Hello,

We build industrial robots and transfer axes, and we need an AC servo motor for our heavier joints: about 3,000 a year. It is a mid-priced product. Cost matters, but a motor that stops a line costs us more.

It must give 1.8 kW: 11.5 N m continuously at 1,500 rpm, 34 N m for acceleration, and up to 2,500 rpm. Our 200 V three-phase amplifier drives it and handles overload protection. No holding brake or fan, please. The amplifier expects a built-in incremental encoder: 5,000 pulses a turn, an index, three pole channels, 5 V supply, differential signals.

The machine side is fixed. The flange is 180 mm square with a 114.3 mm pilot, 3.2 mm high, and four 13.5 mm holes on a 200 mm circle, on the diagonals. Our M12 bolts and 24 mm washers go in from the motor's side. The shaft is 35 mm with a 10 x 8 x 60 key, ends 79 mm in front of the flange face, and has 76 mm usable. Our cables fit an MS3102E22-22P receptacle for power and an MS3102E20-29P for the encoder, both facing up.

Behind the flange face we have 280 mm. Apart from the connectors and whatever carries them, nothing may stand outside the flange's square. With dust caps on, the connectors may reach 160 mm above the shaft's axis. Two people lift the motor into place, so keep it under 25 kg.

Pinions and belts load the shaft with 1,470 N across, at the middle of its usable length, and 490 N along. The bearings should last 20,000 hours at rated speed under that load.

The motor works at 0 to 40 °C among oil mist and washing jets, so we ask for IP65. It will be bolted to a metal machine plate. Our service people must be able to change the encoder without opening the motor itself.

Regards,
Purchasing, robot division

The designer's answer:

## What the load asks of the motor

11.5 N m at 1,500 rpm (157 rad/s) is 1.8 kW. The 34 N m peak lasts seconds, so it sizes the magnets and grips, while the continuous torque sizes the copper and cooling.

The cross load acts 41 mm in front of the flange face. With bearing centres 23 and 173.5 mm behind the face, the front bearing carries 1,470 x 214.5 / 150.5 = 2,095 N and the rear one 625 N. The front end therefore gets the larger bearing, and takes the 490 N thrust as well.

## Ferrite, because there is room for it

Neodymium magnets would allow a much shorter stack. Ferrite costs far less, and a 90 mm stack still keeps the motor within the 280 mm behind the flange face, so ferrite wins. At 11.5 N m the shear in the 105 mm bore is 2 x 11.5 / (π x 0.105² x 0.09) = 7.4 kPa, which is modest enough for ferrite and a motor without a fan.

The rotor has eight poles in three rows of magnets, 8 mm thick, on an S355 sleeve. An aramid band 0.4 mm thick holds them and leaves a 0.6 mm running gap. With 36 slots the rotor would cog 72 times a turn, once every 5°. Each row is turned 1.67° from the last, a third of that period, so the three rows largely cancel.

Each phase has twelve coils of ten turns. An estimated 0.86 mWb a pole gives 0.82 N m/A, or 0.73 with the magnets at 75 °C: 15.8 A at rated torque and 42 to 47 A at peak. The line voltage induced at 2,500 rpm is 120 x 0.94 x 0.86 mWb x 1,047 rad/s x √(3/2) = 124 V, well under 200 V.

## Getting the heat out without a fan

A phase is 40 m of two parallel 1.25 mm wires, about 0.28 Ω cold and 0.4 Ω hot. Copper loss at rated torque is 3 x 15.8² x 0.4 = 300 W. It leaves through the frame's fins and the flange. Slot liners, wedges and separators are class F laminate.

A die-cast frame would need draft along 174 mm and a large tool. A 6063-T6 extrusion gives fins, bolt notches and flat lands along its whole length, and needs only sawing, facing, boring, drilling, tapping and paint.

The frame is heated to 180 °C and shrunk over the stack, 0.25 mm tight. This holds the stator and conducts its heat without screws. Aluminium outgrows steel by 0.0018 mm a kelvin here, so the loosest pair (0.20 mm) keeps 0.056 mm at 100 °C. With the thinnest wall of 6 mm all round, the give of the stack's 7 mm yoke and a friction of 0.1, that still holds about 500 N m. The price is stress: the tightest pair at 0 °C sets an estimated 160 MPa in the frame, against a least yield of 170. The lamination die must therefore hold the rim to ±0.03 mm. The notches at the fins' roots must still be worked out before release; if they yield, the fins must be shallower or the grip smaller.

## Holding the shaft

The front bearing is a sealed 6208. Its 40 mm bore gives a shoulder over the 35 mm output and a journal for the oil seal. The rear wave washer adds 140 N to an outward thrust, so the equivalent load is about 2.35 kN against a rating near 29 kN: (29 / 2.35)³ = 1,880 million turns, or 20,900 hours at 1,500 rpm.

Its inner ring lies between a collar and a circlip. A 6 mm steel plate clamps its outer ring, drawn up by two M6 screws from the front recess, because the rotor, already on the shaft, stands 12 mm behind the bearing and leaves no room for a tool. The rear 6206 slides against a wave washer, since frame and shaft grow differently.

The C45 shaft is lightly stressed. At the circlip groove, 1,470 N x 55 mm = 81 N m on 37.5 mm gives 16 MPa, or 64 with a notch factor of 4, against some 200 that C45 bears in rotating bending.

## An encoder with its own bearings

Putting the disc straight on the motor shaft would save a spindle, two bearings and a coupling. But 2,500 lines at 17.5 mm radius are only 0.044 mm apart, and the front bearing alone keeps about 24 - 11 - 6 = 7 µm of clearance after its fit and a warm inner ring. So the disc gets its own spindle in two small preloaded bearings, joined to the motor by a flexible slit coupling.

A sensor 0.5 mm from the disc doubles the 2,500 lines to 5,000 pulses. Slots let the whole encoder turn 5° either way to match the poles before it is locked.

## Castings and seals

Both brackets, the encoder cover and the power pedestal are die-cast A380. At 3,000 a year the tools are a real cost, but they give ribs, pockets and cored holes that would otherwise be milled. Only seats, sealing faces and most holes are machined; the faces carry 0.6 mm of stock.

An O-ring seals each bracket's spigot and a lip seal the shaft. Flat gaskets, 2 mm thick, are squeezed to 1.5 mm by metal stops, so the screws cannot crush them.

## Leads to the two receptacles

Set straight on the frame, the power receptacle's solder cups would end 11 mm down, about 6 mm above the winding's links. Four 2.5 mm² leads cannot bend there. A hollow pedestal lifts it 24 mm and covers the earth screw too. The leads are long enough to solder with the receptacle held 45 mm over the pedestal; the slack is drawn back behind the end turns.

The encoder receptacle sits on the cover. Its harness loops round the encoder and plugs into the main board.

## Order of assembly and service

The stator is wound, laced and varnished, then shrunk into the frame, and its leads are soldered to the power receptacle. The rotor is banded, magnetised and balanced by drilling its two aluminium end rings. It receives its bearings and the front bracket, and is guided in from the front. The rear bracket, oil seal, encoder and cover follow. M8 x 25 bolts serve both ends.

To change an encoder, service removes four cover screws, unplugs the harness, loosens two set screws in the coupling and takes out three screws. The new one must be phased again.

## Check against the brief

- **Continuous 11.5 N m at 40 °C, no fan:** to be tested on a metal plate; 300 W of copper loss is the main thermal risk. If the winding passes 155 °C, the stack must grow.
- **34 N m peak:** to be tested. The estimated field on a magnet's edge is 235 kA/m, against 310 that the grade bears, or about 290 at 0 °C. The buyer must confirm that the amplifier gives 47 A.
- **2,500 rpm on 200 V:** met at light load by the 124 V above; the torque left at that speed is to be tested.
- **Encoder signals:** to be tested. Sensor pin order, track radius and gap must be confirmed with its data sheet before boards and discs are ordered.
- **Flange, shaft and receptacles:** met as given, with the 180 mm square, 114.3 mm pilot and 35 mm shaft. The 10 x 8 x 60 key is round-ended (DIN 6885 form A), so it fills the slot's round end and ends flush with the shaft. A square-ended one would start where that round end begins, and stand 5 mm out in front.
- **M12 bolts from behind:** met; at least 12.5 mm is free from bolt centre to body, and a washer needs 12.
- **Length behind the flange:** met, 252 of 280 mm.
- **Within the flange's square:** met, 178.5 of 180 mm at the rear bracket.
- **Height with caps:** met, 144 of 160 mm above the axis.
- **Mass:** met, at no more than about 22 of 25 kg.
- **Shaft loads and 20,000 hours:** met for bearing fatigue by calculation, 20,900 hours with the 6208's usual rating of 29 kN, which the bearing bought must have; grease and lip-seal life are to be tested.
- **IP65 and 0 to 40 °C:** to be tested. The least gasket squeeze is 0.25 mm, and the frame's stress when cold is still open.
- **Encoder change without opening the motor:** met, the rear bracket stays on.
- **No brake or fan:** met, neither is fitted.
- **Cost at 3,000 a year:** not costed; tools and parts must be priced.

design.py (build123d, millimetres) builds the pieces and their assembly, and ends with product, the parts list, where each made piece names the folder of its shop programs. Its other words: bodies: what moves as one, the first standing still; joins: how the copies of a body hold; joints: a tree, each at 0 in the pose drawn; after: joints that move first; flexible: thin and springy; order: each copy with the way it comes from, and how far; show: about six seconds of the product at work; stands: false if it is held, hung or bolted down; mounted: what a wall, door or bench holds; along: threaded on before the wire is fixed; window: a spring in windows of both bodies; in_place: wound, tied or threaded where it sits; carries: the load of its use; yearly: how many are made in a year; spec: the ratings, loads, sizes and flows of such a product; drives: what moves each axis; harnesses: wires and cables with their ends, holds and runs, cut to length; tolerances: datums, sizes and fits that matter, by piece. Part 1 of 3:

FILE: design.py
"""Flange-mounted AC servo motor, 180 mm frame: 1.8 kW, 11.5 N m at 1500 rpm, with an optical encoder of 5000 pulses a turn.

Round pieces are built about Z, which points to the shaft's end; their Y is up. A station is a distance along the
motor's axis from the flange face. Profiles are lists of (radius, z).
"""

import functools
import math

from build123d import *


# ---- Shop sizes
STOCK = 0.6  # left on machined faces of die castings
DRAFT, POCKET_DRAFT, CORE_DRAFT = 1.5, 2, 3
CAST_FILLET, ROOT_R = 1.5, 0.8
LEAD = 0.5  # lead-in chamfer
PITCH = {2.5: 0.45, 3: 0.5, 4: 0.7, 6: 1, 8: 1.25}
CLEAR = {3: 3.4, 4: 4.5, 6: 6.6, 8: 9}
SPRING_WASHER = {3: (3.1, 6.2, 0.8), 4: (4.1, 7.6, 0.9), 8: (8.1, 12.7, 2)}  # DIN 127 and DIN 7980: bore, outside, thickness
SEALING_WASHER = (11, 6.7, 1)  # M6, with a bonded rubber lip: outside, bore, thickness
# Sheet of 50 Shore A, 2 +/-0.2 thick, between machined faces and stops of 1.5 +/-0.05: the least squeeze is 0.25
GASKET_T, GASKET_GAP = 2, 1.5  # free, and squeezed until metal meets metal
GASKET_W, GASKET_ROOM, STOP_PLAY = 2.5, 1, 0.4  # a ring gasket's width and its room to spread; a gasket's play round a stop

# ---- Flange, with the pilot and holes of the 180 mm servo frame
FLANGE, FLANGE_T, FLANGE_DRAFT = 180, 18, 1
FLANGE_DIAGONAL, FLANGE_BLEND = 229, 28
AXIS_HEIGHT = FLANGE / 2
MOUNT_PCD, MOUNT_D = 200, 13.5
PILOT_D, PILOT_H = 114.3, 3.2
RECESS_D, RECESS_DEPTH = 107, 9.3
HUB_D, HUB_FOOT_D = 63, 66
RECESS_RIBS, RECESS_RIB_W, RECESS_RIB_Z, RECESS_RIB_R = 3, 3.5, -1, 1
BOLT_PCD, BOLT_ANGLE, BOLT_L = 180, 60, 25
BOLT_BORE_D, BOLT_BORE_DEPTH = 17, 11.5
BOLT_TAP, BOLT_DRILL = 18, 23
RETAINER_PCD, RETAINER_SEAT_D, RETAINER_SEAT_Z = 92, 12.5, -9.6
BRACKET_WALL, RIB_W, RIM_W, MOUNT_BOSS_D = 5, 4, 3, 24

# ---- Frame
FRAME_FRONT, FRAME_L = -20.5, 174
FRAME_REAR = FRAME_FRONT - FRAME_L
FRAME_W, BARREL_D, TOP_LAND, SIDE_LAND = 178, 174, 107, 105
NOTCH_BLEND, EDGE_R, FIN_ROOT_R = 5, 0.6, 1.5
FIN_GAPS = [(1, 6.5, 4), (8.5, 13.5, 4), (17.5, 23.5, 5), (25.5, 32.5, 7), (34.5, 41.5, 7), (43.5, 50.5, 4.5)]  # from, to, depth
GROOVE_FROM, GROOVE_TO = 29, 38
FRAME_BORE = 155  # as extruded
SPIGOT_D, SPIGOT_BORE, SPIGOT_L, SPIGOT_PLAY = 160, 152, 7, 0.05
O_RING_BORE, O_RING_CORD = 156, 2
O_GROOVE_D, O_GROOVE_W, O_GROOVE_FROM = 156.8, 2.7, 2.3
WINDOW_D, TOP_WALL = 25, 14.5  # the window for the power leads, and a depth that takes it right through the wall
LABEL_L, LABEL_W, LABEL_T, LABEL_AT = 70, 50, 0.2, -78

# ---- Rear bracket and encoder cover
REAR_T, REAR_STEP_R, REAR_STEP_T = 11.5, 8, 7  # the bolt heads stand on sunken steps
COVER_FRONT, COVER_REAR = FRAME_REAR - REAR_T - GASKET_GAP, -252
COVER_L = COVER_FRONT - COVER_REAR
COVER_W, COVER_LAND, COVER_DRAFT = 132, 84, 1
COVER_WALL, COVER_ROOF = 3, 7
COVER_PCD, COVER_BOSS_D, COVER_WELL_D, COVER_FOOT = 130, 14, 8.5, 3
COVER_TAP, COVER_DRILL, COVER_STOP_D = 8.5, 11, 8
BOSS_D, BOSS_TOP = 10, 3  # behind the cover's screws
LUG_L, LUG_W, LUG_H, LUG_PLAY = 16, 4.5, 4, 0.3  # four turned lugs centre the gasket, and the cover by its screw bosses
LUG_R = (COVER_PCD - COVER_BOSS_D) / 2 - LUG_PLAY

# ---- Receptacles, to MIL-DTL-5015: flange, hole pitch, coupling thread, rear barrel
POWER_AT, SIGNAL_AT = -170, -233
POWER_SHELL, SIGNAL_SHELL = (41, 31.8, 34.9, 30), (38, 29.4, 31.8, 27)
SHELL_FLANGE_T, SHELL_HOLE_D, SHELL_H, SHELL_BACK, CUP_L = 3, 3.3, 22, 7, 4
POWER_PINS = {"A": (5, -5), "B": (-5, -5), "C": (-5, 5), "D": (5, 5)}
SIGNAL_RINGS = [("ABCDEFGHJKLM", 9.5), ("NPRST", 4.5)]  # pins and their radius
CAP_WALL, CAP_H, CAP_DOME, CAP_PIP_D, CAP_LIFT, CAP_GRIP = 1.3, 20.5, 4.5, 6.5, 1, 0.15
PEDESTAL_BASE, PEDESTAL_TOP, PEDESTAL_SHIFT = 52, 42, 3.5
PEDESTAL_H, PEDESTAL_SKIRT, PEDESTAL_R, PEDESTAL_BLEND = 22.5, 9, 2, 6
PEDESTAL_WALL, PEDESTAL_ROOF, PEDESTAL_BOSS_D, PEDESTAL_HOLE_D, PEDESTAL_STOP_D = 3.2, 3.5, 11, 3.6, 7
PEDESTAL_TAP, PEDESTAL_DRILL, GROMMET_D = 8.2, 9, 22
EARTH_SHIFT, EARTH_ROOM, EARTH_LUG_T = 19.5, 10, 0.8  # the earth screw stands on the frame, inside the pedestal and before the window
PEDESTAL_Z = FRAME_W / 2 + GASKET_GAP
POWER_Z = PEDESTAL_Z + PEDESTAL_H
SEAT_W, SEAT_Z = 40, 67  # the encoder receptacle's seat on the cover
SEAT_TAP, SEAT_DRILL = 5, 5.8

# ---- Shaft, with a key to DIN 6885 / JIS B 1301
SHAFT_D, SHAFT_END, SHAFT_USABLE, SHAFT_FILLET, SHOULDER_R = 35, 79, 76, 1.2, 0.9
KEY_W, KEY_H, KEY_L, KEY_DEPTH = 10, 8, 60, 5
KEYWAY_W = KEY_W - 0.03  # P9: the key sits tight
CENTRE_D, REAR_CENTRE_D = 6, 3
FRONT_BEARING, FRONT_BEARING_AT = (40, 80, 18), -32  # 6208: bore, outside, width; station of its rear face
REAR_BEARING, REAR_BEARING_AT = (30, 62, 16), -181.5  # 6206
# The journals take 11 um, and a warm inner ring 6 um, of the 24 um of mean clearance in the C3 front bearing
BEARING_GRIP, BEARING_PLAY, BOND_PLAY = 0.01, 0.015, 0.02  # k5 journals, H7 bores, and bonded outer rings
SEAL = (40, 58, 8)  # DIN 3760
SEAL_STOP_D, FRONT_RELIEF_D, REAR_HOLE_D = 54, 71, 26
CIRCLIP_GROOVE_D, CIRCLIP_GROOVE_W, CIRCLIP_T = 37.5, 1.85, 1.75  # DIN 471
RETAINER_D, RETAINER_BORE, RETAINER_T, RETAINER_NIP = 104, 71, 6, 0.2
WAVE_D, WAVE_BORE, WAVE_T, WAVE_ROOM, WAVE_PRELOAD = 61, 51, 0.5, 2.5, 0.3
COLLAR_D, CORE_SEAT_D, NECK_D, CORE_GRIP = 49, 45, 38, 0.05
COUPLING_D, COUPLING_L, COUPLING_AT, COUPLING_SCREW = 19, 22, -203, 7.5
SET_SCREW_ANGLES = (90, 180)  # two in each hub, the first on the shaft's flat
STUB_D, STUB_L, STUB_PLAY, STUB_SHOULDER_D = 8, 7, 0.01, 12  # each shaft ends within its hub, short of the coupling's slits
FLAT_DEPTH, FLAT_L = 0.7, 6
STUB_SHOULDER = COUPLING_AT + COUPLING_L / 2
STUB_END = STUB_SHOULDER - STUB_L

# ---- Stator: 36 slots, double-layer lap winding, three phases in star
STATOR_D, STATOR_BORE, STATOR_GRIP = 158, 105, 0.25
SHEETS, SHEET_T, STACK_FRONT = 180, 0.5, -48
STACK_L = SHEETS * SHEET_T
STACK_REAR, STACK_MID = STACK_FRONT - STACK_L, STACK_FRONT - STACK_L / 2
SLOTS, TOOTH_W, SLOT_MOUTH, SLOT_FROM, SLOT_CENTRE = 36, 3.8, 2.8, 53.7, 68
SLOT_PITCH = 360 / SLOTS
WELD_SEAMS, WELD_NOTCH_D = 6, 3
LINER_T, LINER_CUFF, WEDGE_T, WEDGE_W = 0.25, 3, 1, 5
SEPARATOR_AT, SEPARATOR_T, SEPARATOR_W, SEPARATOR_CUFF = 63, 0.5, 6.7, 6  # between the layers of a slot that two phases share
LAYER_PAPER_W, TAPE_T, SLEEVE_T = 14, 0.2, 0.3
LEAD_D, LEAD_SLEEVE_L, JOINT_LAP = 3, 10, 2  # a lead's sleeve, and its lap on the coil's tail
# A coil is 10 turns of two 1.25 mm enamelled wires, drawn as one strand of the same copper section
STRAND_D, STRAND_BEND, COIL_SPAN = 5.6, 6, 4
INNER_LAYER, OUTER_LAYER, INNER_CROWN = 57.5, 68.95, 60  # radii of a coil's sides and of its flared end
END_STRAIGHT, END_RISE, END_SWING, TAIL_L = 6.5, 15, 16, 5
TAIL_AT = STACK_REAR - END_STRAIGHT - END_RISE - TAIL_L
LINK_D, STAR_D, LINK_BEND, LINK_INSET = 1.8, 2.2, 2.4, 1.5
SHORT_LEG, LOW_LEG, HIGH_LEG, STAR_LEG = 3.5, 5, 9.5, 12.5  # links pass over each other
LACING_D = 1.2
FIRST_SLOT = 150  # angle of the slot where phase U starts
PHASE_STEP = 3  # slots from one phase to the next: 120 electrical degrees

# ---- Rotor: eight poles
POLES, MAGNET_ROWS, MAGNET_ARC, MAGNET_T = 8, 3, 38, 8
CORE_D, CORE_STEP_D, RING_T, RING_PLAY, BAND_T = 87, 70, 4, 0.3, 0.4
MAGNET_D, MAGNET_L = CORE_D + 2 * MAGNET_T, STACK_L / MAGNET_ROWS
CORE_L = STACK_L + 2 * RING_T
# With the key on top a north pole faces the middle of phase U's first two coils, so that the encoder is in phase in the middle of its slots
FIRST_POLE = FIRST_SLOT + (COIL_SPAN + 1) * SLOT_PITCH / 2

# ---- Encoder; depths count from the housing's deck toward the motor
DECK_AT, DECK_D, DECK_H = -229.5, 67, 2
ENCODER_D, ENCODER_T, ENCODER_PLAY, ENCODER_HUB_D = 90, 6, 0.04, 23
ENCODER_PCD, ENCODER_SCREWS, PHASING_ARC = 81, 3, 10
POST_FROM, POST_TO, POST_W, POST_LIP, POST_TAP, POST_DRILL = 35.5, 49, 8.6, 2.5, 9.5, 12
ENCODER_BEARING, LIP_D, BEARING_DEPTH = (8, 16, 5), 14, 1.5
DISC_D, DISC_BORE, DISC_T, TRACK_R = 39, 12, 1, 17.5  # the track is that of the iC-PT39 sensors
SENSOR_H, DISC_GAP = 0.9, 0.5  # the sensor's glass lies right behind the disc; board, chip and hub move the gap by 0.3 at most
SHIM_T = 2  # it parts the bearings, which are bonded under preload
DISC_HUB_D, DISC_HUB_NOSE_D, DISC_HUB_FLANGE, DISC_HUB_SPIGOT = 19, 10, 2, 2
SPINDLE_COLLAR, SPINDLE_TAP, SPINDLE_DRILL = 1.5, 8, 10.5
SPINDLE_FRONT = COUPLING_AT - COUPLING_L / 2 + STUB_L
SPINDLE_GRIP, DISC_HUB_BORE = 0.006, 7.99  # the bearings have MC5 clearance for this press fit
PILLAR_PCD, PILLAR_H, PILLAR_AF, PILLAR_STUD, PILLAR_TAP = 58, 12, 5, 5, 6
BOARD_T, BOARD_D, BOARD_HOLE_D = 1.6, 68, 3.2
DETECTOR_W, DETECTOR_FROM, DETECTOR_TO, DETECTOR_NECK, DETECTOR_TAB, DETECTOR_BEVEL = 46, 11, 54, 19, 17, 4
DETECTOR_ROW, DETECTOR_SCREW_PITCH, DOWEL_PITCH = -(DETECTOR_FROM + DETECTOR_NECK) / 2, 38, 22
DETECTOR_SCREWS, DOWELS = ([(side * pitch / 2, DETECTOR_ROW) for side in (-1, 1)] for pitch in (DETECTOR_SCREW_PITCH, DOWEL_PITCH))
DOWEL_D, DOWEL_L, DOWEL_REAMER, DOWEL_HOLE_D, DOWEL_SLOT_L = 3, 8, 2.98, 3.05, 4  # ISO 2338; the board has one hole and one slot
HOLDER_WALL, HOLDER_PLAY, HOLDER_ARM_W, HOLDER_TUBE_L = 2, 0.2, 10, 5
LED_D, LED_H, LED_CAN_H, LED_FLANGE_T, LED_PITCH, LED_HOLE_D = 4.7, 6.8, 5.6, 1, 2.54, 0.7  # TO-46 with a lens, on an insulating pad
DISC_SEAT = BOARD_T + SENSOR_H + DISC_GAP
ENCODER_HUB_H = BEARING_DEPTH + 2 * ENCODER_BEARING[2] + SHIM_T
POST_SEAT = DECK_AT + ENCODER_T - FRAME_REAR
BOARD_AT = DECK_AT - PILLAR_H


# ---- Sketches and places that several pieces share

def polar(radius, angle, z=0):
    return Vector(radius * math.cos(math.radians(angle)), radius * math.sin(math.radians(angle)), z)


def circle_of(diameter, count, first=0):
    """Evenly spaced (x, y) on a pitch circle."""
    return [tuple(polar(diameter / 2, first + k * 360 / count))[:2] for k in range(count)]


def square_of(pitch):
    return [(x * pitch / 2, y * pitch / 2) for x, y in ((1, 1), (-1, 1), (-1, -1), (1, -1))]


STANDING = (Align.CENTER, Align.CENTER, Align.MIN)
MOUNT_HOLES = circle_of(MOUNT_PCD, 4, 45)
BOLTS = circle_of(BOLT_PCD, 4, BOLT_ANGLE)
RETAINER_SCREWS = circle_of(RETAINER_PCD, 2)
COVER_SCREWS = circle_of(COVER_PCD, 4, BOLT_ANGLE)
PEDESTAL_SCREWS = square_of(POWER_SHELL[1])
POSTS = circle_of(ENCODER_PCD, ENCODER_SCREWS)
PILLARS = circle_of(PILLAR_PCD, 3)
SIGNAL_PINS = {pin: at for pins, radius in SIGNAL_RINGS for pin, at in zip(pins, circle_of(2 * radius, len(pins)))}


def lean(depth, angle=DRAFT):
    """How far a drafted wall moves over its depth."""
    return abs(depth) * math.tan(math.radians(angle))


def half_section(*points):
    """A profile to revolve about Z. A third number rounds that corner."""
    with BuildSketch() as section:
        Polygon(*[p[:2] for p in points], align=None)
        for r, z, radius in (p for p in points if len(p) == 3):
            fillet(section.vertices().sort_by_distance((r, z))[0], radius)
    return Plane.XZ * section.sketch


def bore_section(profile):
    """All that lies between a profile and the axis."""
    return half_section((0, profile[0][1]), *profile, (0, profile[-1][1]))


def ring(outside, bore, z=0):
    with BuildSketch(Plane.XY.offset(z)) as sketch:
        Circle(outside / 2)
        Circle(bore / 2, mode=Mode.SUBTRACT)
    return sketch.sketch


def drafted(sketch, start, end, angle=DRAFT, nose=0):
    """A sketch extruded from z = start to z = end, narrowing on the way; nose rounds its end."""
    prisms = []
    for face in sketch.faces():
        with BuildPart() as prism:
            extrude(face, amount=abs(end - start), dir=(0, 0, 1))
            draft([side for side in prism.faces() if abs(side.normal_at().Z) < 0.5], Plane.XY, angle)
            if nose:
                fillet(prism.edges().group_by(Axis.Z)[-1], nose)
            if end < start:
                mirror(about=Plane.XY, mode=Mode.REPLACE)
        prisms.append(Pos(0, 0, start) * prism.solid())
    return Part(prisms)


def notched_square(width, top, side, barrel, corner):
    """The motor's outline: a barrel with four lands, whose notches clear the mounting bolts."""
    with BuildSketch() as outline:
        Rectangle(top, width)
        Rectangle(width, side)
        Circle(barrel / 2)
        fillet([v for v in outline.vertices() if abs(math.hypot(v.X, v.Y) - barrel / 2) < 0.01], NOTCH_BLEND)
        if corner:
            fillet([v for v in outline.vertices() if max(abs(v.X), abs(v.Y)) > width / 2 - 0.01], corner)
    return outline.sketch


def sharp_corners(sketch):
    ends = [(edge @ t, edge % t) for edge in sketch.edges() for t in (0, 1)]
    ways = {v: [way for at, way in ends if (at - Vector(v)).length < 0.001] for v in sketch.vertices()}
    return [v for v, (a, b) in ways.items() if a.cross(b).length > 0.05]


def tapped_hole(d, thread, drill):
    """A blind tapped hole that goes down from z = 0."""
    core = (d - PITCH[d]) / 2
    with BuildPart() as hole:
        revolve(half_section((0, 0), (d / 2, 0), (d / 2, -thread), (core, -thread), (core, -drill), (0, -drill - lean(core, 20))), Axis.Z)
    return hole.part


def gasket_stops(places, d, way):
    """Cast collars round the screws, which pass through a gasket: they set its squeeze, and carry the earth across it"""
    with BuildSketch() as stops:
        with Locations(*places):
            Circle((d + STOCK) / 2)
    return drafted(stops.sketch, way * STOCK, way * (STOCK + GASKET_GAP), CORE_DRAFT)


def gasket_face_waste(places, d, way):
    """What the mill takes off a gasket's face at z = 0, and off its collars."""
    with BuildPart() as waste:
        with BuildSketch():
            Rectangle(FLANGE, FLANGE)
        extrude(amount=2 * way * GASKET_T)
        with BuildSketch():
            with Locations(*places):
                Circle(d / 2)
        extrude(amount=way * GASKET_GAP, mode=Mode.SUBTRACT)
    return waste.part


def shell_seat(shell):
    """Radii of a receptacle's hole, of its ring gasket, and of the recess that this lies in"""
    hole = shell[3] / 2 + LEAD
    return hole, hole + GASKET_W, hole + GASKET_W + GASKET_ROOM


def spigot_profile(seat, way):
    """A bracket's spigot from its end to its seat; way is the side on which it stands."""
    r, end = (SPIGOT_D - SPIGOT_PLAY) / 2, seat + way * SPIGOT_L
    return [(SPIGOT_BORE / 2 - 1, end), (r - LEAD, end), (r, end - way * LEAD), (r, seat), (FLANGE_DIAGONAL / 2 - 8, seat)]


def spigot_waste(seat, way):
    """What the lathe takes off round a spigot, with the O-ring's groove."""
    inner, nose, lead, root, outer = spigot_profile(seat, way)
    near, far = seat + way * O_GROOVE_FROM, seat + way * (O_GROOVE_FROM + O_GROOVE_W)
    groove = [(root[0], far), (O_GROOVE_D / 2, far), (O_GROOVE_D / 2, near), (root[0], near)]
    return half_section(inner, nose, lead, *groove, root, outer, (outer[0], inner[1] + way), (inner[0], inner[1] + way))


# ---- Housing

FRONT_SHOULDER = FRONT_BEARING_AT + FRONT_BEARING[2]
FRONT_BOSS_END = FRONT_BEARING_AT + RETAINER_NIP
FRONT_SEAT_R = (FRONT_BEARING[1] + BEARING_PLAY) / 2
FRONT_BEARING_BORE = [(FRONT_SEAT_R + LEAD, FRONT_BOSS_END), (FRONT_SEAT_R, FRONT_BOSS_END + LEAD), (FRONT_SEAT_R, FRONT_SHOULDER),
                      (FRONT_RELIEF_D / 2 - 1, FRONT_SHOULDER)]
SEAL_BORE = [(SEAL[1] / 2 + LEAD, 0), (SEAL[1] / 2, -2 * LEAD), (SEAL[1] / 2, -SEAL[2]), (SEAL_STOP_D / 2 - 1, -SEAL[2])]
FLANGE_FACE = [(RECESS_D / 2 - 1, PILOT_H), (PILOT_D / 2 - LEAD, PILOT_H), (PILOT_D / 2, PILOT_H - LEAD), (PILOT_D / 2, 0), (FLANGE_DIAGONAL / 2 + 1, 0)]


def flange_outline(inset=0):
    with BuildSketch() as flange:
        Rectangle(FLANGE - 2 * inset, FLANGE - 2 * inset)
        Circle(FLANGE_DIAGONAL / 2 - inset, mode=Mode.INTERSECT)
        fillet(flange.vertices(), FLANGE_BLEND - inset)
    return flange.sketch


def flange_pockets():
    """The flange is cored from behind, between its rim, spigot, bosses and ribs"""
    with BuildSketch() as pockets:
        add(flange_outline(RIM_W))
        Circle(SPIGOT_D / 2 + 1, mode=Mode.SUBTRACT)
        with PolarLocations(0, 4):
            SlotCenterPoint((BOLTS[0][0], FLANGE), BOLTS[0], BOLT_BORE_D + RIB_W, mode=Mode.SUBTRACT)
        with PolarLocations(MOUNT_PCD / 2, 4, 45):
            Circle(MOUNT_BOSS_D / 2, mode=Mode.SUBTRACT)
            Rectangle(2 * MOUNT_BOSS_D, RIM_W, mode=Mode.SUBTRACT)
        fillet(sharp_corners(pockets), 2)
    return pockets.sketch


def core_pins(places, d, start, end, angle=POCKET_DRAFT):
    """Tapered pins of a die, which leave stock in holes that are drilled to d."""
    with BuildSketch() as pins:
        with Locations(*places):
            Circle((d - STOCK) / 2)
    return drafted(pins.sketch, start, end, angle)


def counterbore_pins():
    return core_pins(BOLTS, BOLT_BORE_D, STOCK, STOCK - BOLT_BORE_DEPTH)


@functools.cache
def front_bracket_casting():
    seat, spigot_end, boss_end = FRAME_FRONT - STOCK, FRAME_FRONT - SPIGOT_L - STOCK, FRONT_BOSS_END - STOCK
    top, floor, back = PILOT_H + STOCK, -RECESS_DEPTH, -RECESS_DEPTH - BRACKET_WALL
    pilot, spigot, boss, drum = PILOT_D / 2 + STOCK, SPIGOT_D / 2 + STOCK, FRONT_SEAT_R + BRACKET_WALL, RECESS_D / 2 + BRACKET_WALL
    seal, stop, bearing, shoulder = SEAL[1] / 2 - STOCK, SEAL_STOP_D / 2, FRONT_SEAT_R - STOCK / 2, FRONT_SHOULDER - STOCK
    relief = FRONT_SHOULDER + 1
    with BuildPart() as casting:
        add(drafted(flange_outline(), STOCK, -FLANGE_T, FLANGE_DRAFT))
        fillet(casting.edges().group_by(Axis.Z)[0], EDGE_R)
        # The pad on which the frame stands
        add(drafted(notched_square(FRAME_W, TOP_LAND, SIDE_LAND, BARREL_D, 1), -FLANGE_T, seat, CORE_DRAFT))
        Cylinder(SPIGOT_D / 2 - 2, 4 * FLANGE_T, mode=Mode.SUBTRACT)
        # Seal hub, recess, pilot, spigot and bearing boss
        revolve(half_section(
            (seal, STOCK), (HUB_D / 2, STOCK), (HUB_FOOT_D / 2, floor, CAST_FILLET),
            (RECESS_D / 2 - lean(top - floor, CORE_DRAFT), floor, CAST_FILLET), (RECESS_D / 2, top), (pilot, top),
            (pilot + lean(PILOT_H, CORE_DRAFT), STOCK, EDGE_R), (spigot + lean(SPIGOT_L), STOCK), (spigot + lean(SPIGOT_L), seat),
            (spigot, spigot_end), (SPIGOT_BORE / 2, spigot_end),
            (SPIGOT_BORE / 2 - lean(spigot_end + BRACKET_WALL, 2), -BRACKET_WALL, 2), (drum, -BRACKET_WALL, 2),
            (drum - lean(RECESS_DEPTH, CORE_DRAFT), back, 4), (boss + lean(boss_end - back, 2), back, 2), (boss, boss_end),
            (bearing, boss_end), (bearing - lean(boss_end - shoulder, 2), shoulder, 1), (FRONT_RELIEF_D / 2, shoulder),
            (FRONT_RELIEF_D / 2 - 1, relief, 1), (stop, relief), (stop - lean(SEAL[2], CORE_DRAFT), STOCK - SEAL[2]),
            (seal - lean(SEAL[2], CORE_DRAFT), STOCK - SEAL[2], EDGE_R)), Axis.Z)
        # Ribs in the recess
        with BuildSketch(mode=Mode.PRIVATE) as ribs:
            with PolarLocations((HUB_D + RECESS_D) / 4, RECESS_RIBS, 90):
                Rectangle((RECESS_D - HUB_D) / 2 + 4, RECESS_RIB_W + 2 * lean(RECESS_RIB_Z - floor, CORE_DRAFT))
        add(drafted(ribs.sketch, floor, RECESS_RIB_Z, CORE_DRAFT, RECESS_RIB_R))
        fillet(casting.edges(Select.NEW), ROOT_R)
        # Ribs inside and bosses for the retainer's screws
        with BuildSketch(Plane.XY.offset(1 - BRACKET_WALL)):
            with PolarLocations((drum + SPIGOT_BORE / 2) / 2 - 1, 8, BOLT_ANGLE):
                Rectangle(SPIGOT_BORE / 2 - drum + 6, RIB_W + 1)
        extrude(amount=-RECESS_DEPTH, taper=CORE_DRAFT)
        fillet(casting.edges(Select.NEW), ROOT_R)
        with BuildSketch(mode=Mode.PRIVATE) as bosses:
            with Locations(*RETAINER_SCREWS):
                Circle(CLEAR[6] / 2 + 2.8)
        add(drafted(bosses.sketch, back + 1, boss_end))
        add(drafted(flange_pockets(), seat, -BRACKET_WALL, POCKET_DRAFT, ROOT_R), mode=Mode.SUBTRACT)
        add(counterbore_pins(), mode=Mode.SUBTRACT)
        add([core_pins(MOUNT_HOLES, MOUNT_D, -FLANGE_T, STOCK, DRAFT), core_pins(RETAINER_SCREWS, CLEAR[6], boss_end, floor)], mode=Mode.SUBTRACT)
        # The bolts' holes are cored oblong, which thins the wall toward the spigot
        with BuildSketch(Plane.XY.offset(seat)):
            with PolarLocations(BOLT_PCD / 2 - 1.5, 4, BOLT_ANGLE):
                SlotCenterToCenter(3, CLEAR[8] - STOCK)
        extrude(amount=STOCK - BOLT_BORE_DEPTH - seat, taper=POCKET_DRAFT, mode=Mode.SUBTRACT)
    return casting.part


def make_front_bracket():
    with BuildPart() as bracket:
        add(front_bracket_casting())
        revolve(half_section(*FLANGE_FACE, (FLANGE_FACE[-1][0], 2 * PILOT_H), (FLANGE_FACE[0][0], 2 * PILOT_H)), Axis.Z, mode=Mode.SUBTRACT)
        revolve(spigot_waste(FRAME_FRONT, -1), Axis.Z, mode=Mode.SUBTRACT)
        extrude(ring(HUB_FOOT_D, SEAL[0]), amount=1, mode=Mode.SUBTRACT)
        extrude(ring(RECESS_D, SEAL[0], FRONT_BOSS_END), amount=-1, mode=Mode.SUBTRACT)
        revolve(bore_section(FRONT_BEARING_BORE), Axis.Z, mode=Mode.SUBTRACT)
        revolve(bore_section(SEAL_BORE), Axis.Z, mode=Mode.SUBTRACT)
        with Locations(*MOUNT_HOLES):
            CounterSinkHole(MOUNT_D / 2, MOUNT_D / 2 + LEAD, -FRONT_BOSS_END, 90)
        with Locations(*BOLTS):
            CounterBoreHole(CLEAR[8] / 2, BOLT_BORE_D / 2, BOLT_BORE_DEPTH, -FRONT_BOSS_END)
            CounterSinkHole(BOLT_BORE_D / 2, BOLT_BORE_D / 2 + LEAD, BOLT_BORE_DEPTH, 90)
        with Locations(*RETAINER_SCREWS):
            CounterBoreHole(CLEAR[6] / 2, RETAINER_SEAT_D / 2, -RETAINER_SEAT_Z, -FRONT_BOSS_END)
    return bracket.part


def frame_section():
    """The extruded profile."""
    half = FRAME_W / 2
    with BuildSketch() as section:
        add(notched_square(FRAME_W, TOP_LAND, SIDE_LAND, BARREL_D, 0))
        with Locations((GROOVE_FROM, 0)):
            Rectangle(GROOVE_TO - GROOVE_FROM, FRAME_W, align=Align.MIN, mode=Mode.SUBTRACT)
        Circle(BARREL_D / 2)
        Rectangle(FRAME_W, FRAME_W, align=Align.MIN, mode=Mode.INTERSECT)
        fillet([v for v in section.vertices() if 1 < v.X < GROOVE_TO + 1 and 1 < v.Y < half - 1], 1)
        for low, high, depth in FIN_GAPS:
            with Locations((half, (low + high) / 2)):
                RectangleRounded(2 * depth, high - low, FIN_ROOT_R, mode=Mode.SUBTRACT)
        fillet([v for v in section.vertices() if max(v.X, v.Y) > half - 0.01 and min(v.X, v.Y) > 0.01], EDGE_R)
        mirror(about=Plane.YZ)
        mirror(about=Plane.XZ)
        Circle(FRAME_BORE / 2, mode=Mode.SUBTRACT)
    return section.sketch


# Depths from an end of the frame; the mouth has a 20 degree lead-in for the O-ring
FRAME_MOUTH = [(SPIGOT_D / 2 + LEAD, 0), (SPIGOT_D / 2, -1.4), (SPIGOT_D / 2, -SPIGOT_L - 1)]
STATOR_SHOULDER = STACK_REAR - FRAME_FRONT
FRAME_FRONT_BORE = [*FRAME_MOUTH, (STATOR_D / 2, -SPIGOT_L - 4), (STATOR_D / 2, STATOR_SHOULDER), (FRAME_BORE / 2 - 1, STATOR_SHOULDER)]
FRAME_REAR_BORE = [(r, -FRAME_L - z) for r, z in (*FRAME_MOUTH, (FRAME_BORE / 2 - 1, -SPIGOT_L - 4.5))]
FRAME_TOP = Plane((0, FRAME_W / 2, POWER_AT - FRAME_FRONT), x_dir=(0, 0, 1), z_dir=(0, 1, 0))


def make_frame():
    with BuildPart() as frame:
        extrude(frame_section(), amount=FRAME_L, dir=(0, 0, -1))
        revolve(bore_section(FRAME_FRONT_BORE), Axis.Z, mode=Mode.SUBTRACT)
        revolve(bore_section(FRAME_REAR_BORE), Axis.Z, mode=Mode.SUBTRACT)
        bolt_hole, pedestal_hole = tapped_hole(8, BOLT_TAP, BOLT_DRILL), tapped_hole(3, PEDESTAL_TAP, PEDESTAL_DRILL)
        with Locations(*BOLTS, *[Location((x, y, -FRAME_L), (180, 0, 0)) for x, y in BOLTS]):
            add(bolt_hole, mode=Mode.SUBTRACT)
        # Lead window, blind holes for the pedestal's screws, and the earth screw's hole
        with Locations(FRAME_TOP):
            CounterSinkHole(WINDOW_D / 2, WINDOW_D / 2 + LEAD, TOP_WALL, 90)
            with Locations(*PEDESTAL_SCREWS):
                add(pedestal_hole, mode=Mode.SUBTRACT)
            with Locations((EARTH_SHIFT, 0)):
                Hole(4 / 2, TOP_WALL)
    return frame.part


REAR_BOSS_END = REAR_BEARING_AT + REAR_BEARING[2] + 1 - FRAME_REAR
REAR_SHOULDER = REAR_BEARING_AT - WAVE_ROOM - FRAME_REAR
REAR_SEAT_R = (REAR_BEARING[1] + BEARING_PLAY) / 2
REAR_BEARING_BORE = [(REAR_SEAT_R + 1, REAR_BOSS_END), (REAR_SEAT_R, REAR_BOSS_END - 1), (REAR_SEAT_R, REAR_SHOULDER), (REAR_HOLE_D / 2 - 1, REAR_SHOULDER)]
POST_REGISTER = [(ENCODER_D / 2 + LEAD, POST_SEAT - POST_LIP), (ENCODER_D / 2, POST_SEAT - POST_LIP + LEAD), (ENCODER_D / 2, POST_SEAT), (POST_FROM - 2, POST_SEAT)]
LUG_TOP = -REAR_T - LUG_H
COVER_SEAT = [(LUG_R - 2 * LEAD, LUG_TOP - LEAD), (LUG_R, LUG_TOP + LEAD), (LUG_R, -REAR_T), (FLANGE_DIAGONAL / 2 - 8, -REAR_T)]


def bolt_steps(radius):
    with BuildSketch() as steps:
        with PolarLocations(0, 4):
            with Locations((BOLTS[0][0] - radius, BOLTS[0][1] - radius)):
                RectangleRounded(4 * radius, 4 * radius, radius, align=Align.MIN)
    return steps.sketch


def rim_pockets():
    """The rear bracket's rim is cored from behind"""
    with BuildSketch() as pockets:
        add(notched_square(FRAME_W - 2 * RIM_W, TOP_LAND - 2 * RIM_W, SIDE_LAND - 2 * RIM_W, BARREL_D + 1 - 2 * RIM_W, 0))
        Circle(SPIGOT_D / 2 + 1, mode=Mode.SUBTRACT)
        add(bolt_steps(REAR_STEP_R + RIM_W), mode=Mode.SUBTRACT)
        fillet(sharp_corners(pockets), 1.2)
    return pockets.sketch


def post_pins():
    """They core the roots of the encoder's mounts"""
    return core_pins(POSTS, POST_W - 2, 0, -REAR_T - STOCK - 1, CORE_DRAFT)


@functools.cache
def rear_bracket_casting():
    back, floor, boss_end, shoulder = -REAR_T - STOCK, BRACKET_WALL - REAR_T - STOCK, REAR_BOSS_END + STOCK, REAR_SHOULDER + STOCK
    spigot, spigot_end, web = SPIGOT_D / 2 + STOCK, SPIGOT_L + STOCK, REAR_SHOULDER - RIB_W
    boss, bearing = REAR_SEAT_R + BRACKET_WALL - 1, REAR_SEAT_R - STOCK / 2
    with BuildPart() as casting:
        add(drafted(notched_square(FRAME_W + 0.5, TOP_LAND + 1, SIDE_LAND + 1, BARREL_D + 1, 2), STOCK, back))
        fillet(casting.edges().group_by(Axis.Z)[0], CAST_FILLET)
        add(drafted(bolt_steps(REAR_STEP_R), back, -REAR_STEP_T, CORE_DRAFT), mode=Mode.SUBTRACT)
        add(drafted(rim_pockets(), back, STOCK - BRACKET_WALL, CORE_DRAFT, EDGE_R), mode=Mode.SUBTRACT)
        Cylinder(SPIGOT_D / 2 - 2, 4 * REAR_T, mode=Mode.SUBTRACT)
        # Spigot, floor and bearing boss
        revolve(half_section(
            (spigot + lean(SPIGOT_L), back), (spigot + lean(SPIGOT_L), STOCK), (spigot, spigot_end), (SPIGOT_BORE / 2, spigot_end),
            (SPIGOT_BORE / 2 - lean(spigot_end - floor, CORE_DRAFT), floor, 2), (boss + lean(boss_end - floor, 2), floor, 2), (boss, boss_end),
            (bearing, boss_end), (bearing - lean(boss_end - shoulder, 2), shoulder, 1), (REAR_HOLE_D / 2, shoulder),
            (REAR_HOLE_D / 2 + lean(shoulder - web, 5), web), (REAR_SEAT_R - lean(web - back, CORE_DRAFT), web, 2), (REAR_SEAT_R, back, 3)), Axis.Z)
        # Ribs, and bosses for the cover's screws
        with BuildSketch(Plane.XY.offset(floor)):
            with PolarLocations((boss + SPIGOT_BORE / 2) / 2, 8, BOLT_ANGLE):
                Rectangle(SPIGOT_BORE / 2 - boss + 2, RIB_W + 0.5)
        extrude(amount=-floor, taper=CORE_DRAFT)
        fillet(casting.edges(Select.NEW), ROOT_R)
        with BuildSketch(Plane.XY.offset(floor)):
            with Locations(*COVER_SCREWS):
                Circle(BOSS_D / 2)
        extrude(amount=BOSS_TOP - floor, taper=CORE_DRAFT)
        # The encoder's mounts and the cover's lugs
        with BuildSketch(mode=Mode.PRIVATE) as posts:
            with PolarLocations((POST_FROM + POST_TO) / 2, ENCODER_SCREWS):
                RectangleRounded(POST_TO - POST_FROM + 1, POST_W, 3)
        add(drafted(posts.sketch, back, POST_SEAT - POST_LIP - STOCK, FLANGE_DRAFT))
        with BuildSketch(mode=Mode.PRIVATE) as lugs:
            with PolarLocations(LUG_R + STOCK - LUG_W / 2, len(COVER_SCREWS), BOLT_ANGLE):
                RectangleRounded(LUG_W, LUG_L, 1)
        add(drafted(lugs.sketch, back, LUG_TOP, 2 * CORE_DRAFT))
        level = casting.edges().filter_by_position(Axis.Z, back - 0.01, back + 0.01)
        fillet([edge for edge in level if POST_FROM - 1 < math.hypot((edge @ 0.5).X, (edge @ 0.5).Y) < COVER_W / 2], EDGE_R)
        add([core_pins(BOLTS, CLEAR[8], -REAR_STEP_T, STOCK, CORE_DRAFT),
             core_pins(COVER_SCREWS, 4 - PITCH[4], back, floor, CORE_DRAFT), post_pins()], mode=Mode.SUBTRACT)
    return casting.part


def make_rear_bracket():
    with BuildPart() as bracket:
        add(rear_bracket_casting())
        revolve(spigot_waste(0, 1), Axis.Z, mode=Mode.SUBTRACT)
        extrude(ring(ENCODER_D, REAR_HOLE_D, REAR_BOSS_END), amount=1, mode=Mode.SUBTRACT)
        revolve(bore_section(REAR_BEARING_BORE), Axis.Z, mode=Mode.SUBTRACT)
        extrude(ring(2 * POST_TO + 4, REAR_HOLE_D, POST_SEAT - POST_LIP), amount=-1, mode=Mode.SUBTRACT)
        revolve(bore_section(POST_REGISTER), Axis.Z, mode=Mode.SUBTRACT)
        revolve(half_section(*COVER_SEAT, (COVER_SEAT[-1][0], COVER_SEAT[0][1])), Axis.Z, mode=Mode.SUBTRACT)
        with Locations(*BOLTS):
            Hole(CLEAR[8] / 2, REAR_T)
        cover_hole, post_hole = tapped_hole(4, COVER_TAP, COVER_DRILL), tapped_hole(4, POST_TAP, POST_DRILL)
        with Locations(*[Location((x, y, -REAR_T), (180, 0, 0)) for x, y in COVER_SCREWS]):
            add(cover_hole, mode=Mode.SUBTRACT)
        with Locations(*[Location((x, y, POST_SEAT), (180, 0, 0)) for x, y in POSTS]):
            add(post_hole, mode=Mode.SUBTRACT)
    return bracket.part


COVER_TOP = Plane((0, SEAT_Z, SIGNAL_AT - COVER_FRONT), x_dir=(0, 0, 1), z_dir=(0, 1, 0))


def cover_outline():
    return notched_square(COVER_W, COVER_LAND, COVER_LAND, COVER_W - 0.5, 2.5)


def cover_room():
    """The cover's mouth, between its screw bosses and under its thicker roof"""
    reach, land = COVER_W / 2 - COVER_WALL, COVER_LAND / 2 - COVER_WALL
    boss_x, boss_y = (v - COVER_BOSS_D / 2 for v in COVER_SCREWS[0])
    with BuildSketch() as room:
        Circle(reach - 0.5)
        with PolarLocations(0, 4):
            with Locations((-land, 0)):
                Rectangle(land + boss_x, reach, align=Align.MIN)
            with Locations((boss_x, boss_y)):
                RectangleRounded(2 * COVER_BOSS_D, 2 * COVER_BOSS_D, COVER_BOSS_D / 2, align=Align.MIN, mode=Mode.SUBTRACT)
        with Locations((0, SEAT_Z)):
            Rectangle(COVER_W, 2 * COVER_ROOF, mode=Mode.SUBTRACT)
        fillet(sharp_corners(room), 2.5)
    return room.sketch


def cover_hollow():
    return drafted(cover_room(), STOCK, COVER_WALL - COVER_L, nose=1)


@functools.cache
def encoder_cover_casting():
    with BuildPart() as casting:
        add(drafted(cover_outline(), STOCK, -COVER_L, COVER_DRAFT))
        fillet(casting.edges().group_by(Axis.Z)[0], 1)
        with BuildSketch(mode=Mode.PRIVATE) as seat:
            with Locations((0, SEAT_Z + lean(COVER_L, COVER_DRAFT) + STOCK / 2)):
                Rectangle(SEAT_W + lean(COVER_L, COVER_DRAFT), COVER_ROOF, align=(Align.CENTER, Align.MAX))
        add(drafted(seat.sketch, STOCK, -COVER_L, COVER_DRAFT))
        add(cover_hollow(), mode=Mode.SUBTRACT)
        add(gasket_stops(COVER_SCREWS, COVER_STOP_D, 1))
        # Wells for the screws
        with Locations(*[(x, y, -COVER_L) for x, y in COVER_SCREWS]):
            Cone(COVER_WELL_D / 2 + lean(COVER_L - COVER_FOOT), COVER_WELL_D / 2, COVER_L - COVER_FOOT,
                 align=STANDING, mode=Mode.SUBTRACT)
    return casting.part


def make_encoder_cover():
    hole, _, recess = shell_seat(SIGNAL_SHELL)
    screw_hole = tapped_hole(3, SEAT_TAP, SEAT_DRILL)
    with BuildPart() as cover:
        add(encoder_cover_casting())
        add(gasket_face_waste(COVER_SCREWS, COVER_STOP_D, 1), mode=Mode.SUBTRACT)
        split(bisect_by=COVER_TOP, keep=Keep.BOTTOM)
        with Locations(*COVER_SCREWS):
            Hole(CLEAR[4] / 2)
        with Locations(COVER_TOP):
            CounterBoreHole(hole, recess, GASKET_GAP, COVER_ROOF + 2)
            with Locations(*square_of(SIGNAL_SHELL[1])):
                add(screw_hole, mode=Mode.SUBTRACT)
    return cover.part


PEDESTAL_KNEE = PEDESTAL_BASE - 2 * lean(PEDESTAL_SKIRT)


def pyramid(*levels):
    """A loft through squares, each given by height, width and shift toward the front."""
    with BuildPart() as solid:
        for z, width, shift in levels:
            with BuildSketch(Plane.XY.offset(z)):
                with Locations((shift, 0)):
                    RectangleRounded(width, width, PEDESTAL_R)
        loft(ruled=True)
    return solid.part


def pedestal_hollow():
    """The room for the leads between four cored screw bosses"""
    roof, top, mouth, walls = PEDESTAL_H - PEDESTAL_ROOF, PEDESTAL_H + STOCK, shell_seat(POWER_SHELL)[0], 2 * PEDESTAL_WALL
    hole_l = top + STOCK + GASKET_GAP
    with BuildSketch() as bosses:
        for x, y in PEDESTAL_SCREWS:
            SlotCenterPoint((x, 2 * y), (x, y), PEDESTAL_BOSS_D + 2 * lean(roof + STOCK, POCKET_DRAFT))
    with BuildPart() as hollow:
        add(pyramid((-STOCK, PEDESTAL_BASE - walls, PEDESTAL_SHIFT), (PEDESTAL_SKIRT - 1, PEDESTAL_KNEE - 0.5 - walls, PEDESTAL_SHIFT),
                    (roof, PEDESTAL_TOP + 2 - walls, 0.5)))
        add(drafted(bosses.sketch, roof, -STOCK, POCKET_DRAFT), mode=Mode.SUBTRACT)
        revolve(bore_section([(mouth + lean(top - roof, 5), roof), (mouth, top)]), Axis.Z)
        with Locations(*[(x, y, top - hole_l) for x, y in PEDESTAL_SCREWS]):
            Cone(PEDESTAL_HOLE_D / 2 + lean(hole_l), PEDESTAL_HOLE_D / 2, hole_l, align=STANDING)
    return hollow.part


def pedestal_side(shift):
    """The pedestal seen from a side: a skirt that blends into the slope."""
    levels = [(-STOCK, PEDESTAL_BASE, shift), (PEDESTAL_SKIRT, PEDESTAL_KNEE, shift), (PEDESTAL_H + STOCK, PEDESTAL_TOP, 0)]
    with BuildSketch() as side:
        Polygon(*[(middle + way * width / 2, z) for way in (1, -1) for z, width, middle in levels[::way]], align=None)
        fillet(side.vertices().group_by(Axis.Y)[1], PEDESTAL_BLEND)
    return side.sketch


@functools.cache
def pedestal_casting():
    with BuildPart() as casting:
        extrude(Plane.XZ * pedestal_side(PEDESTAL_SHIFT), amount=PEDESTAL_BASE, both=True)
        extrude(Plane.YZ * pedestal_side(0), amount=PEDESTAL_BASE, both=True, mode=Mode.INTERSECT)
        fillet([edge for edge in casting.edges() if edge.bounding_box().size.Z > 0.01], PEDESTAL_R)
        add(gasket_stops(PEDESTAL_SCREWS, PEDESTAL_STOP_D, -1))
        add(pedestal_hollow(), mode=Mode.SUBTRACT)
    return casting.part


def make_pedestal():
    with BuildPart() as pedestal:
        add(pedestal_casting())
        add(gasket_face_waste(PEDESTAL_SCREWS, PEDESTAL_STOP_D, -1), mode=Mode.SUBTRACT)
        split(bisect_by=Plane.XY.offset(PEDESTAL_H), keep=Keep.BOTTOM)
        with Locations((0, 0, PEDESTAL_H)):
            Hole(shell_seat(POWER_SHELL)[2], GASKET_GAP)
    return pedestal.part


def make_label():
    with BuildPart() as label:
        with BuildSketch():
            RectangleRounded(LABEL_L, LABEL_W, 0.5)
        extrude(amount=LABEL_T)
    return label.part


# ---- Gaskets

def make_cover_gasket():
    with BuildPart() as gasket:
        with BuildSketch():
            add(cover_outline())
            offset(amount=0.4)
            add(cover_room(), mode=Mode.SUBTRACT)
            with Locations(*COVER_SCREWS):
                Circle((COVER_STOP_D + STOP_PLAY) / 2, mode=Mode.SUBTRACT)
        extrude(amount=GASKET_T)
    return gasket.part


def make_pedestal_gasket():
    """Its hole is narrower than the frame's window, and keeps the leads off that edge as a grommet."""
    with BuildPart() as gasket:
        with BuildSketch():
            with Locations((PEDESTAL_SHIFT, 0)):
                RectangleRounded(PEDESTAL_BASE, PEDESTAL_BASE, PEDESTAL_R)
            Circle(GROMMET_D / 2, mode=Mode.SUBTRACT)
            SlotCenterPoint((EARTH_SHIFT / 2, 0), (EARTH_SHIFT, 0), EARTH_ROOM, mode=Mode.SUBTRACT)
            with Locations(*PEDESTAL_SCREWS):
                Circle((PEDESTAL_STOP_D + STOP_PLAY) / 2, mode=Mode.SUBTRACT)
        extrude(amount=GASKET_T)
    return gasket.part


def ring_gasket(shell):
    bore, outside, _ = shell_seat(shell)
    return tube(2 * outside, 2 * bore, GASKET_T)


def make_power_gasket():
    return ring_gasket(POWER_SHELL)


def make_signal_gasket():
    return ring_gasket(SIGNAL_SHELL)


# ---- Stator

SLOT_ROUND = SLOT_CENTRE * math.sin(math.radians(SLOT_PITCH / 2)) - TOOTH_W / 2
LINER_LEG = 13.9


def slot_wall(radius, length):
    """The two ends of a slot's straight wall: on its round bottom, and toward the bore."""
    top = Vector(SLOT_CENTRE, 0) + polar(radius, 90 + SLOT_PITCH / 2)
    return top, top - polar(length, SLOT_PITCH / 2)


def pear(radius, length):
    """The shape of a slot between parallel teeth."""
    top, foot = slot_wall(radius, length)
    with BuildSketch() as shape:
        with BuildLine():
            Polyline(top, foot, (foot.X, -foot.Y), (top.X, -top.Y))
            ThreePointArc((top.X, -top.Y), (SLOT_CENTRE + radius, 0), top)
        make_face()
    return shape.sketch


def stator_slot():
    with BuildSketch() as slot:
        add(pear(SLOT_ROUND, LINER_LEG + 1))
        split(bisect_by=Plane.YZ.offset(SLOT_FROM))
        with Locations((SLOT_FROM, 0)):
            Rectangle(2 * SLOT_FROM - STATOR_BORE + 2, SLOT_MOUTH)
    return slot.sketch


def lamination_rim():
    with BuildSketch() as rim:
        Circle((STATOR_D + STATOR_GRIP) / 2)
        with PolarLocations(STATOR_D / 2, WELD_SEAMS, SLOT_PITCH / 2):
            Circle(WELD_NOTCH_D / 2, mode=Mode.SUBTRACT)
    return rim.sketch


def make_stator_lamination():
    slot = stator_slot()
    with BuildPart() as lamination:
        with BuildSketch():
            add(lamination_rim())
            Circle(STATOR_BORE / 2, mode=Mode.SUBTRACT)
            with PolarLocations(0, SLOTS):
                add(slot, mode=Mode.SUBTRACT)
        extrude(amount=SHEET_T)
    return lamination.part


def make_slot_liner():
    with BuildPart() as liner:
        with BuildSketch():
            add(pear(SLOT_ROUND, LINER_LEG))
            add(pear(SLOT_ROUND - LINER_T, LINER_LEG + 1), mode=Mode.SUBTRACT)
        extrude(amount=STACK_L / 2 + LINER_CUFF, both=True)
    return liner.part


def make_slot_wedge():
    with BuildPart() as wedge:
        with BuildSketch():
            RectangleRounded(STACK_L + 2 * LINER_CUFF, WEDGE_W, 1)
        extrude(amount=WEDGE_T)
    return wedge.part


def make_slot_separator():
    with BuildPart() as separator:
        with BuildSketch():
            RectangleRounded(STACK_L + 2 * SEPARATOR_CUFF, SEPARATOR_W, 1)
        extrude(amount=SEPARATOR_T)
    return separator.part


def make_layer_paper():
    """It parts the two layers where they cross in the end turns, and laps onto the separators' cuffs."""
    bore = 2 * math.hypot(SEPARATOR_AT + SEPARATOR_T, SEPARATOR_W / 2)
    return tube(bore + 2 * LINER_T, bore, LAYER_PAPER_W)


def bent_wire(corners, d, bend, wall=0):
    """A wire through the corners or, with a wall, the sleeve round that wire."""
    with BuildPart() as wire:
        with BuildLine():
            FilletPolyline(*corners, radius=bend)
        with BuildSketch(Plane(corners[0], z_dir=corners[1] - corners[0])):
            Circle(d / 2 + wall)
            if wall:
                Circle(d / 2, mode=Mode.SUBTRACT)
        sweep()
    return wire.part


def shortened(corners, start, end):
    """The same path, with so much taken off its first and its last straight."""
    first, last = (corners[1] - corners[0]).normalized(), (corners[-2] - corners[-1]).normalized()
    return [corners[0] + first * start, *corners[1:-1], corners[-1] + last * end]


def coil_corners():
    """From the inner tail through the top of one slot, over the front, and back through the bottom of another."""
    knee, tail, span = STACK_L / 2 + END_STRAIGHT, TAIL_AT - STACK_MID, COIL_SPAN * SLOT_PITCH
    crown = knee + END_RISE
    return [polar(INNER_CROWN, END_SWING, tail), polar(INNER_CROWN, END_SWING, -crown), polar(INNER_LAYER, 0, -knee),
            polar(INNER_LAYER, 0, knee), polar(INNER_CROWN, END_SWING, crown), polar(OUTER_LAYER, span - END_SWING, crown),
            polar(OUTER_LAYER, span, knee), polar(OUTER_LAYER, span, -knee), polar(OUTER_LAYER, span - END_SWING, -crown),
            polar(OUTER_LAYER, span - END_SWING, tail)]


def inner_tail(coil, inset=LINK_INSET):
    return polar(INNER_CROWN - inset, coil * SLOT_PITCH + END_SWING)

def outer_tail(coil):
    return polar(OUTER_LAYER + LINK_INSET, (coil + COIL_SPAN) * SLOT_PITCH - END_SWING)


def staple(start, end, first_leg, second_leg):
    return [start, start - (0, 0, first_leg), end - (0, 0, second_leg), end]


# Under each pair of poles a phase runs forward through coils 0 and 1, back through coil 5, and on to coil 9.
SHORT_LINK = staple(outer_tail(0), inner_tail(1), SHORT_LEG, SHORT_LEG)
OUTER_LINK = staple(outer_tail(1), outer_tail(5), LOW_LEG, HIGH_LEG)
INNER_LINK = staple(inner_tail(5), inner_tail(9), LOW_LEG, HIGH_LEG)
STAR_LINK = staple(inner_tail(-3.88, 0), inner_tail(-1.12, 0), STAR_LEG, STAR_LEG)


def make_phase_winding():
    """One phase is wound in one length: three coils under each pair of poles."""
    coil, pairs = bent_wire(coil_corners(), STRAND_D, STRAND_BEND), POLES // 2
    short, outer, inner = (bent_wire(link, LINK_D, LINK_BEND) for link in (SHORT_LINK, OUTER_LINK, INNER_LINK))
    group = [*[coil.rotate(Axis.Z, k * SLOT_PITCH).translate((0, 0, STACK_MID - TAIL_AT)) for k in (0, 1, 5)], short, outer, inner]
    with BuildPart() as winding:
        add([wire.rotate(Axis.Z, k * 360 / pairs) for k in range(pairs) for wire in group][:-1], clean=False)
    return winding.part


def make_star_link():
    return bent_wire(STAR_LINK, STAR_D, LINK_BEND)


# Coil 5 of each phase lies between coils of the other two, so its taped ends part all neighbours that differ in phase.
UNTAPED = END_STRAIGHT + STACK_L + LINER_CUFF  # from a coil's far knee to the liner's end


def make_crown_tape():
    return bent_wire(shortened(coil_corners()[2:8], UNTAPED, UNTAPED), STRAND_D, STRAND_BEND, TAPE_T)


def make_inner_tail_tape():
    return bent_wire(shortened(coil_corners()[:4], JOINT_LAP, UNTAPED), STRAND_D, STRAND_BEND, TAPE_T)


def make_outer_tail_tape():
    return bent_wire(shortened(coil_corners()[6:], UNTAPED, 0), STRAND_D, STRAND_BEND, TAPE_T)


def make_link_sleeve(link):
    return bent_wire(link, LINK_D, LINK_BEND, SLEEVE_T)


def make_lead_sleeve():
    """Shrunk over a tail, its soldered joint and the lead's own insulation."""
    bore = [(STRAND_D / 2, JOINT_LAP), (STRAND_D / 2, -1), (LEAD_D / 2, -3), (LEAD_D / 2, JOINT_LAP - LEAD_SLEEVE_L)]
    with BuildPart() as sleeve:
        revolve(half_section(*bore, *[(r + SLEEVE_T, z) for r, z in bore[::-1]]), Axis.Z)
    return sleeve.part


def make_star_point_tape():
    """Wound over both star links and their three soldered joints."""
    step, first = PHASE_STEP * SLOT_PITCH, END_SWING - COIL_SPAN * SLOT_PITCH
    wrap, link = bent_wire(STAR_LINK, STAR_D + 4 * TAPE_T, LINK_BEND), make_star_link()
    with BuildPart() as tape:
        with PolarLocations(INNER_CROWN, 3, first, 3 * step):
            Cylinder(STRAND_D / 2 + 2 * TAPE_T, 2 * JOINT_LAP)
        add([wrap, wrap.rotate(Axis.Z, step)])
        with PolarLocations(INNER_CROWN, 3, first, 3 * step):
            Cylinder(STRAND_D / 2, JOINT_LAP, align=STANDING, mode=Mode.SUBTRACT)
        add([link, link.rotate(Axis.Z, step)], mode=Mode.SUBTRACT)
    return tape.part


def make_lacing_cord():
    with BuildPart() as cord:
        Torus(OUTER_LAYER + (STRAND_D + LACING_D) / 2, LACING_D / 2)
    return cord.part


# ---- Rotor

CORE_FRONT, CORE_REAR = STACK_MID + CORE_L / 2, STACK_MID - CORE_L / 2
FRONT_JOURNAL_R, REAR_JOURNAL_R = (FRONT_BEARING[0] + BEARING_GRIP) / 2, (REAR_BEARING[0] + BEARING_GRIP) / 2
CORE_SEAT_R, STUB_R = (CORE_SEAT_D + CORE_GRIP) / 2, (STUB_D - STUB_PLAY) / 2
OUTPUT_SHOULDER, NECK_END, JOURNAL_END = SHAFT_END - SHAFT_USABLE, REAR_BEARING_AT + REAR_BEARING[2], REAR_BEARING_AT - 1
KEYWAY_END = SHAFT_END - KEY_L + KEY_W / 2  # centre of the slot's round end, which the key fills, so that it ends flush with the shaft
SHAFT_FRONT = [(SHAFT_D / 2 - 1, SHAFT_END), (SHAFT_D / 2, SHAFT_END - 1), (SHAFT_D / 2, OUTPUT_SHOULDER, SHAFT_FILLET),
               (FRONT_JOURNAL_R - 0.7, OUTPUT_SHOULDER), (FRONT_JOURNAL_R, OUTPUT_SHOULDER - 1.5), (FRONT_JOURNAL_R, FRONT_BEARING_AT, SHOULDER_R),
               (COLLAR_D / 2 - LEAD, FRONT_BEARING_AT), (COLLAR_D / 2, FRONT_BEARING_AT - LEAD)]
SHAFT_REAR = [(STUB_R - LEAD, STUB_END), (STUB_R, STUB_END + LEAD), (STUB_R, STUB_SHOULDER, LEAD),
              (STUB_SHOULDER_D / 2, STUB_SHOULDER), (STUB_SHOULDER_D / 2, JOURNAL_END, 2),
              (REAR_JOURNAL_R - LEAD, JOURNAL_END), (REAR_JOURNAL_R, REAR_BEARING_AT), (REAR_JOURNAL_R, NECK_END, SHOULDER_R),
              (NECK_D / 2 - LEAD, NECK_END), (NECK_D / 2, NECK_END + LEAD), (NECK_D / 2, CORE_REAR - 2, 2),
              (CORE_SEAT_R - LEAD, CORE_REAR - 2), (CORE_SEAT_R, CORE_REAR), (CORE_SEAT_R, CORE_FRONT, LEAD), (COLLAR_D / 2, CORE_FRONT)]


def make_shaft():
    with BuildPart() as shaft:
        front_centre = [(0, SHAFT_END - lean(CENTRE_D / 2, 60)), (CENTRE_D / 2, SHAFT_END)]
        rear_centre = [(REAR_CENTRE_D / 2, STUB_END), (0, STUB_END + lean(REAR_CENTRE_D / 2, 60))]
        revolve(half_section(*front_centre, *SHAFT_FRONT, *SHAFT_REAR[::-1], *rear_centre), Axis.Z)
        extrude(ring(COLLAR_D, CIRCLIP_GROOVE_D, FRONT_SHOULDER), amount=CIRCLIP_GROOVE_W, mode=Mode.SUBTRACT)
        with BuildSketch(Plane.ZX.offset(SHAFT_D / 2 - KEY_DEPTH)):
            SlotCenterPoint((SHAFT_END, 0), (KEYWAY_END, 0), KEYWAY_W)
        extrude(amount=KEY_H, mode=Mode.SUBTRACT)
        with Locations((0, STUB_R - FLAT_DEPTH, STUB_END)):
            Box(STUB_D, STUB_D, FLAT_L, align=(Align.CENTER, Align.MIN, Align.MIN), mode=Mode.SUBTRACT)
    return shaft.part


CORE_END = [(CORE_STEP_D / 2 - LEAD, CORE_L / 2), (CORE_STEP_D / 2, CORE_L / 2 - LEAD), (CORE_STEP_D / 2, STACK_L / 2),
            (CORE_D / 2 - LEAD, STACK_L / 2), (CORE_D / 2, STACK_L / 2 - LEAD)]
CORE_MOUTH = [(CORE_SEAT_D / 2 + 0.7, CORE_L / 2), (CORE_SEAT_D / 2, CORE_L / 2 - 0.7)]


def make_rotor_core():
    """A plain sleeve, in balance by its shape. Its shrink fit, 0.032 tight at least, holds 2000 N m."""
    half = [*CORE_MOUTH[::-1], *CORE_END]
    with BuildPart() as core:
        revolve(half_section(*half, *[(r, -z) for r, z in half[::-1]]), Axis.Z)
    return core.part


def tube(outside, bore, length):
    with BuildPart() as part:
        extrude(ring(outside, bore), amount=length)
    return part.part


def make_balance_ring():
    return tube(MAGNET_D, CORE_STEP_D + RING_PLAY, RING_T)


def make_rotor_band():
    return tube(MAGNET_D + 2 * BAND_T, MAGNET_D, CORE_L)


def make_magnet():
    with BuildPart() as magnet:
        revolve(half_section((CORE_D / 2, 0), (MAGNET_D / 2, 0), (MAGNET_D / 2, MAGNET_L), (CORE_D / 2, MAGNET_L)), Axis.Z, MAGNET_ARC)
    return magnet.part


def make_bearing_retainer():
    with BuildPart() as retainer:
        extrude(ring(RETAINER_D, RETAINER_BORE), amount=RETAINER_T)
        with Locations(*RETAINER_SCREWS):
            Hole(6 / 2)
    return retainer.part


def make_output_key():
    with BuildPart() as key:
        with BuildSketch():
            SlotOverall(KEY_L, KEY_W)
        extrude(amount=KEY_H)
        levels = key.edges().group_by(Axis.Z)
        chamfer([*levels[0], *levels[-1]], 0.4)
    return key.part


# ---- Encoder

ENCODER_R, ENCODER_SEAT_R = (ENCODER_D - ENCODER_PLAY) / 2, (ENCODER_BEARING[1] + BOND_PLAY) / 2
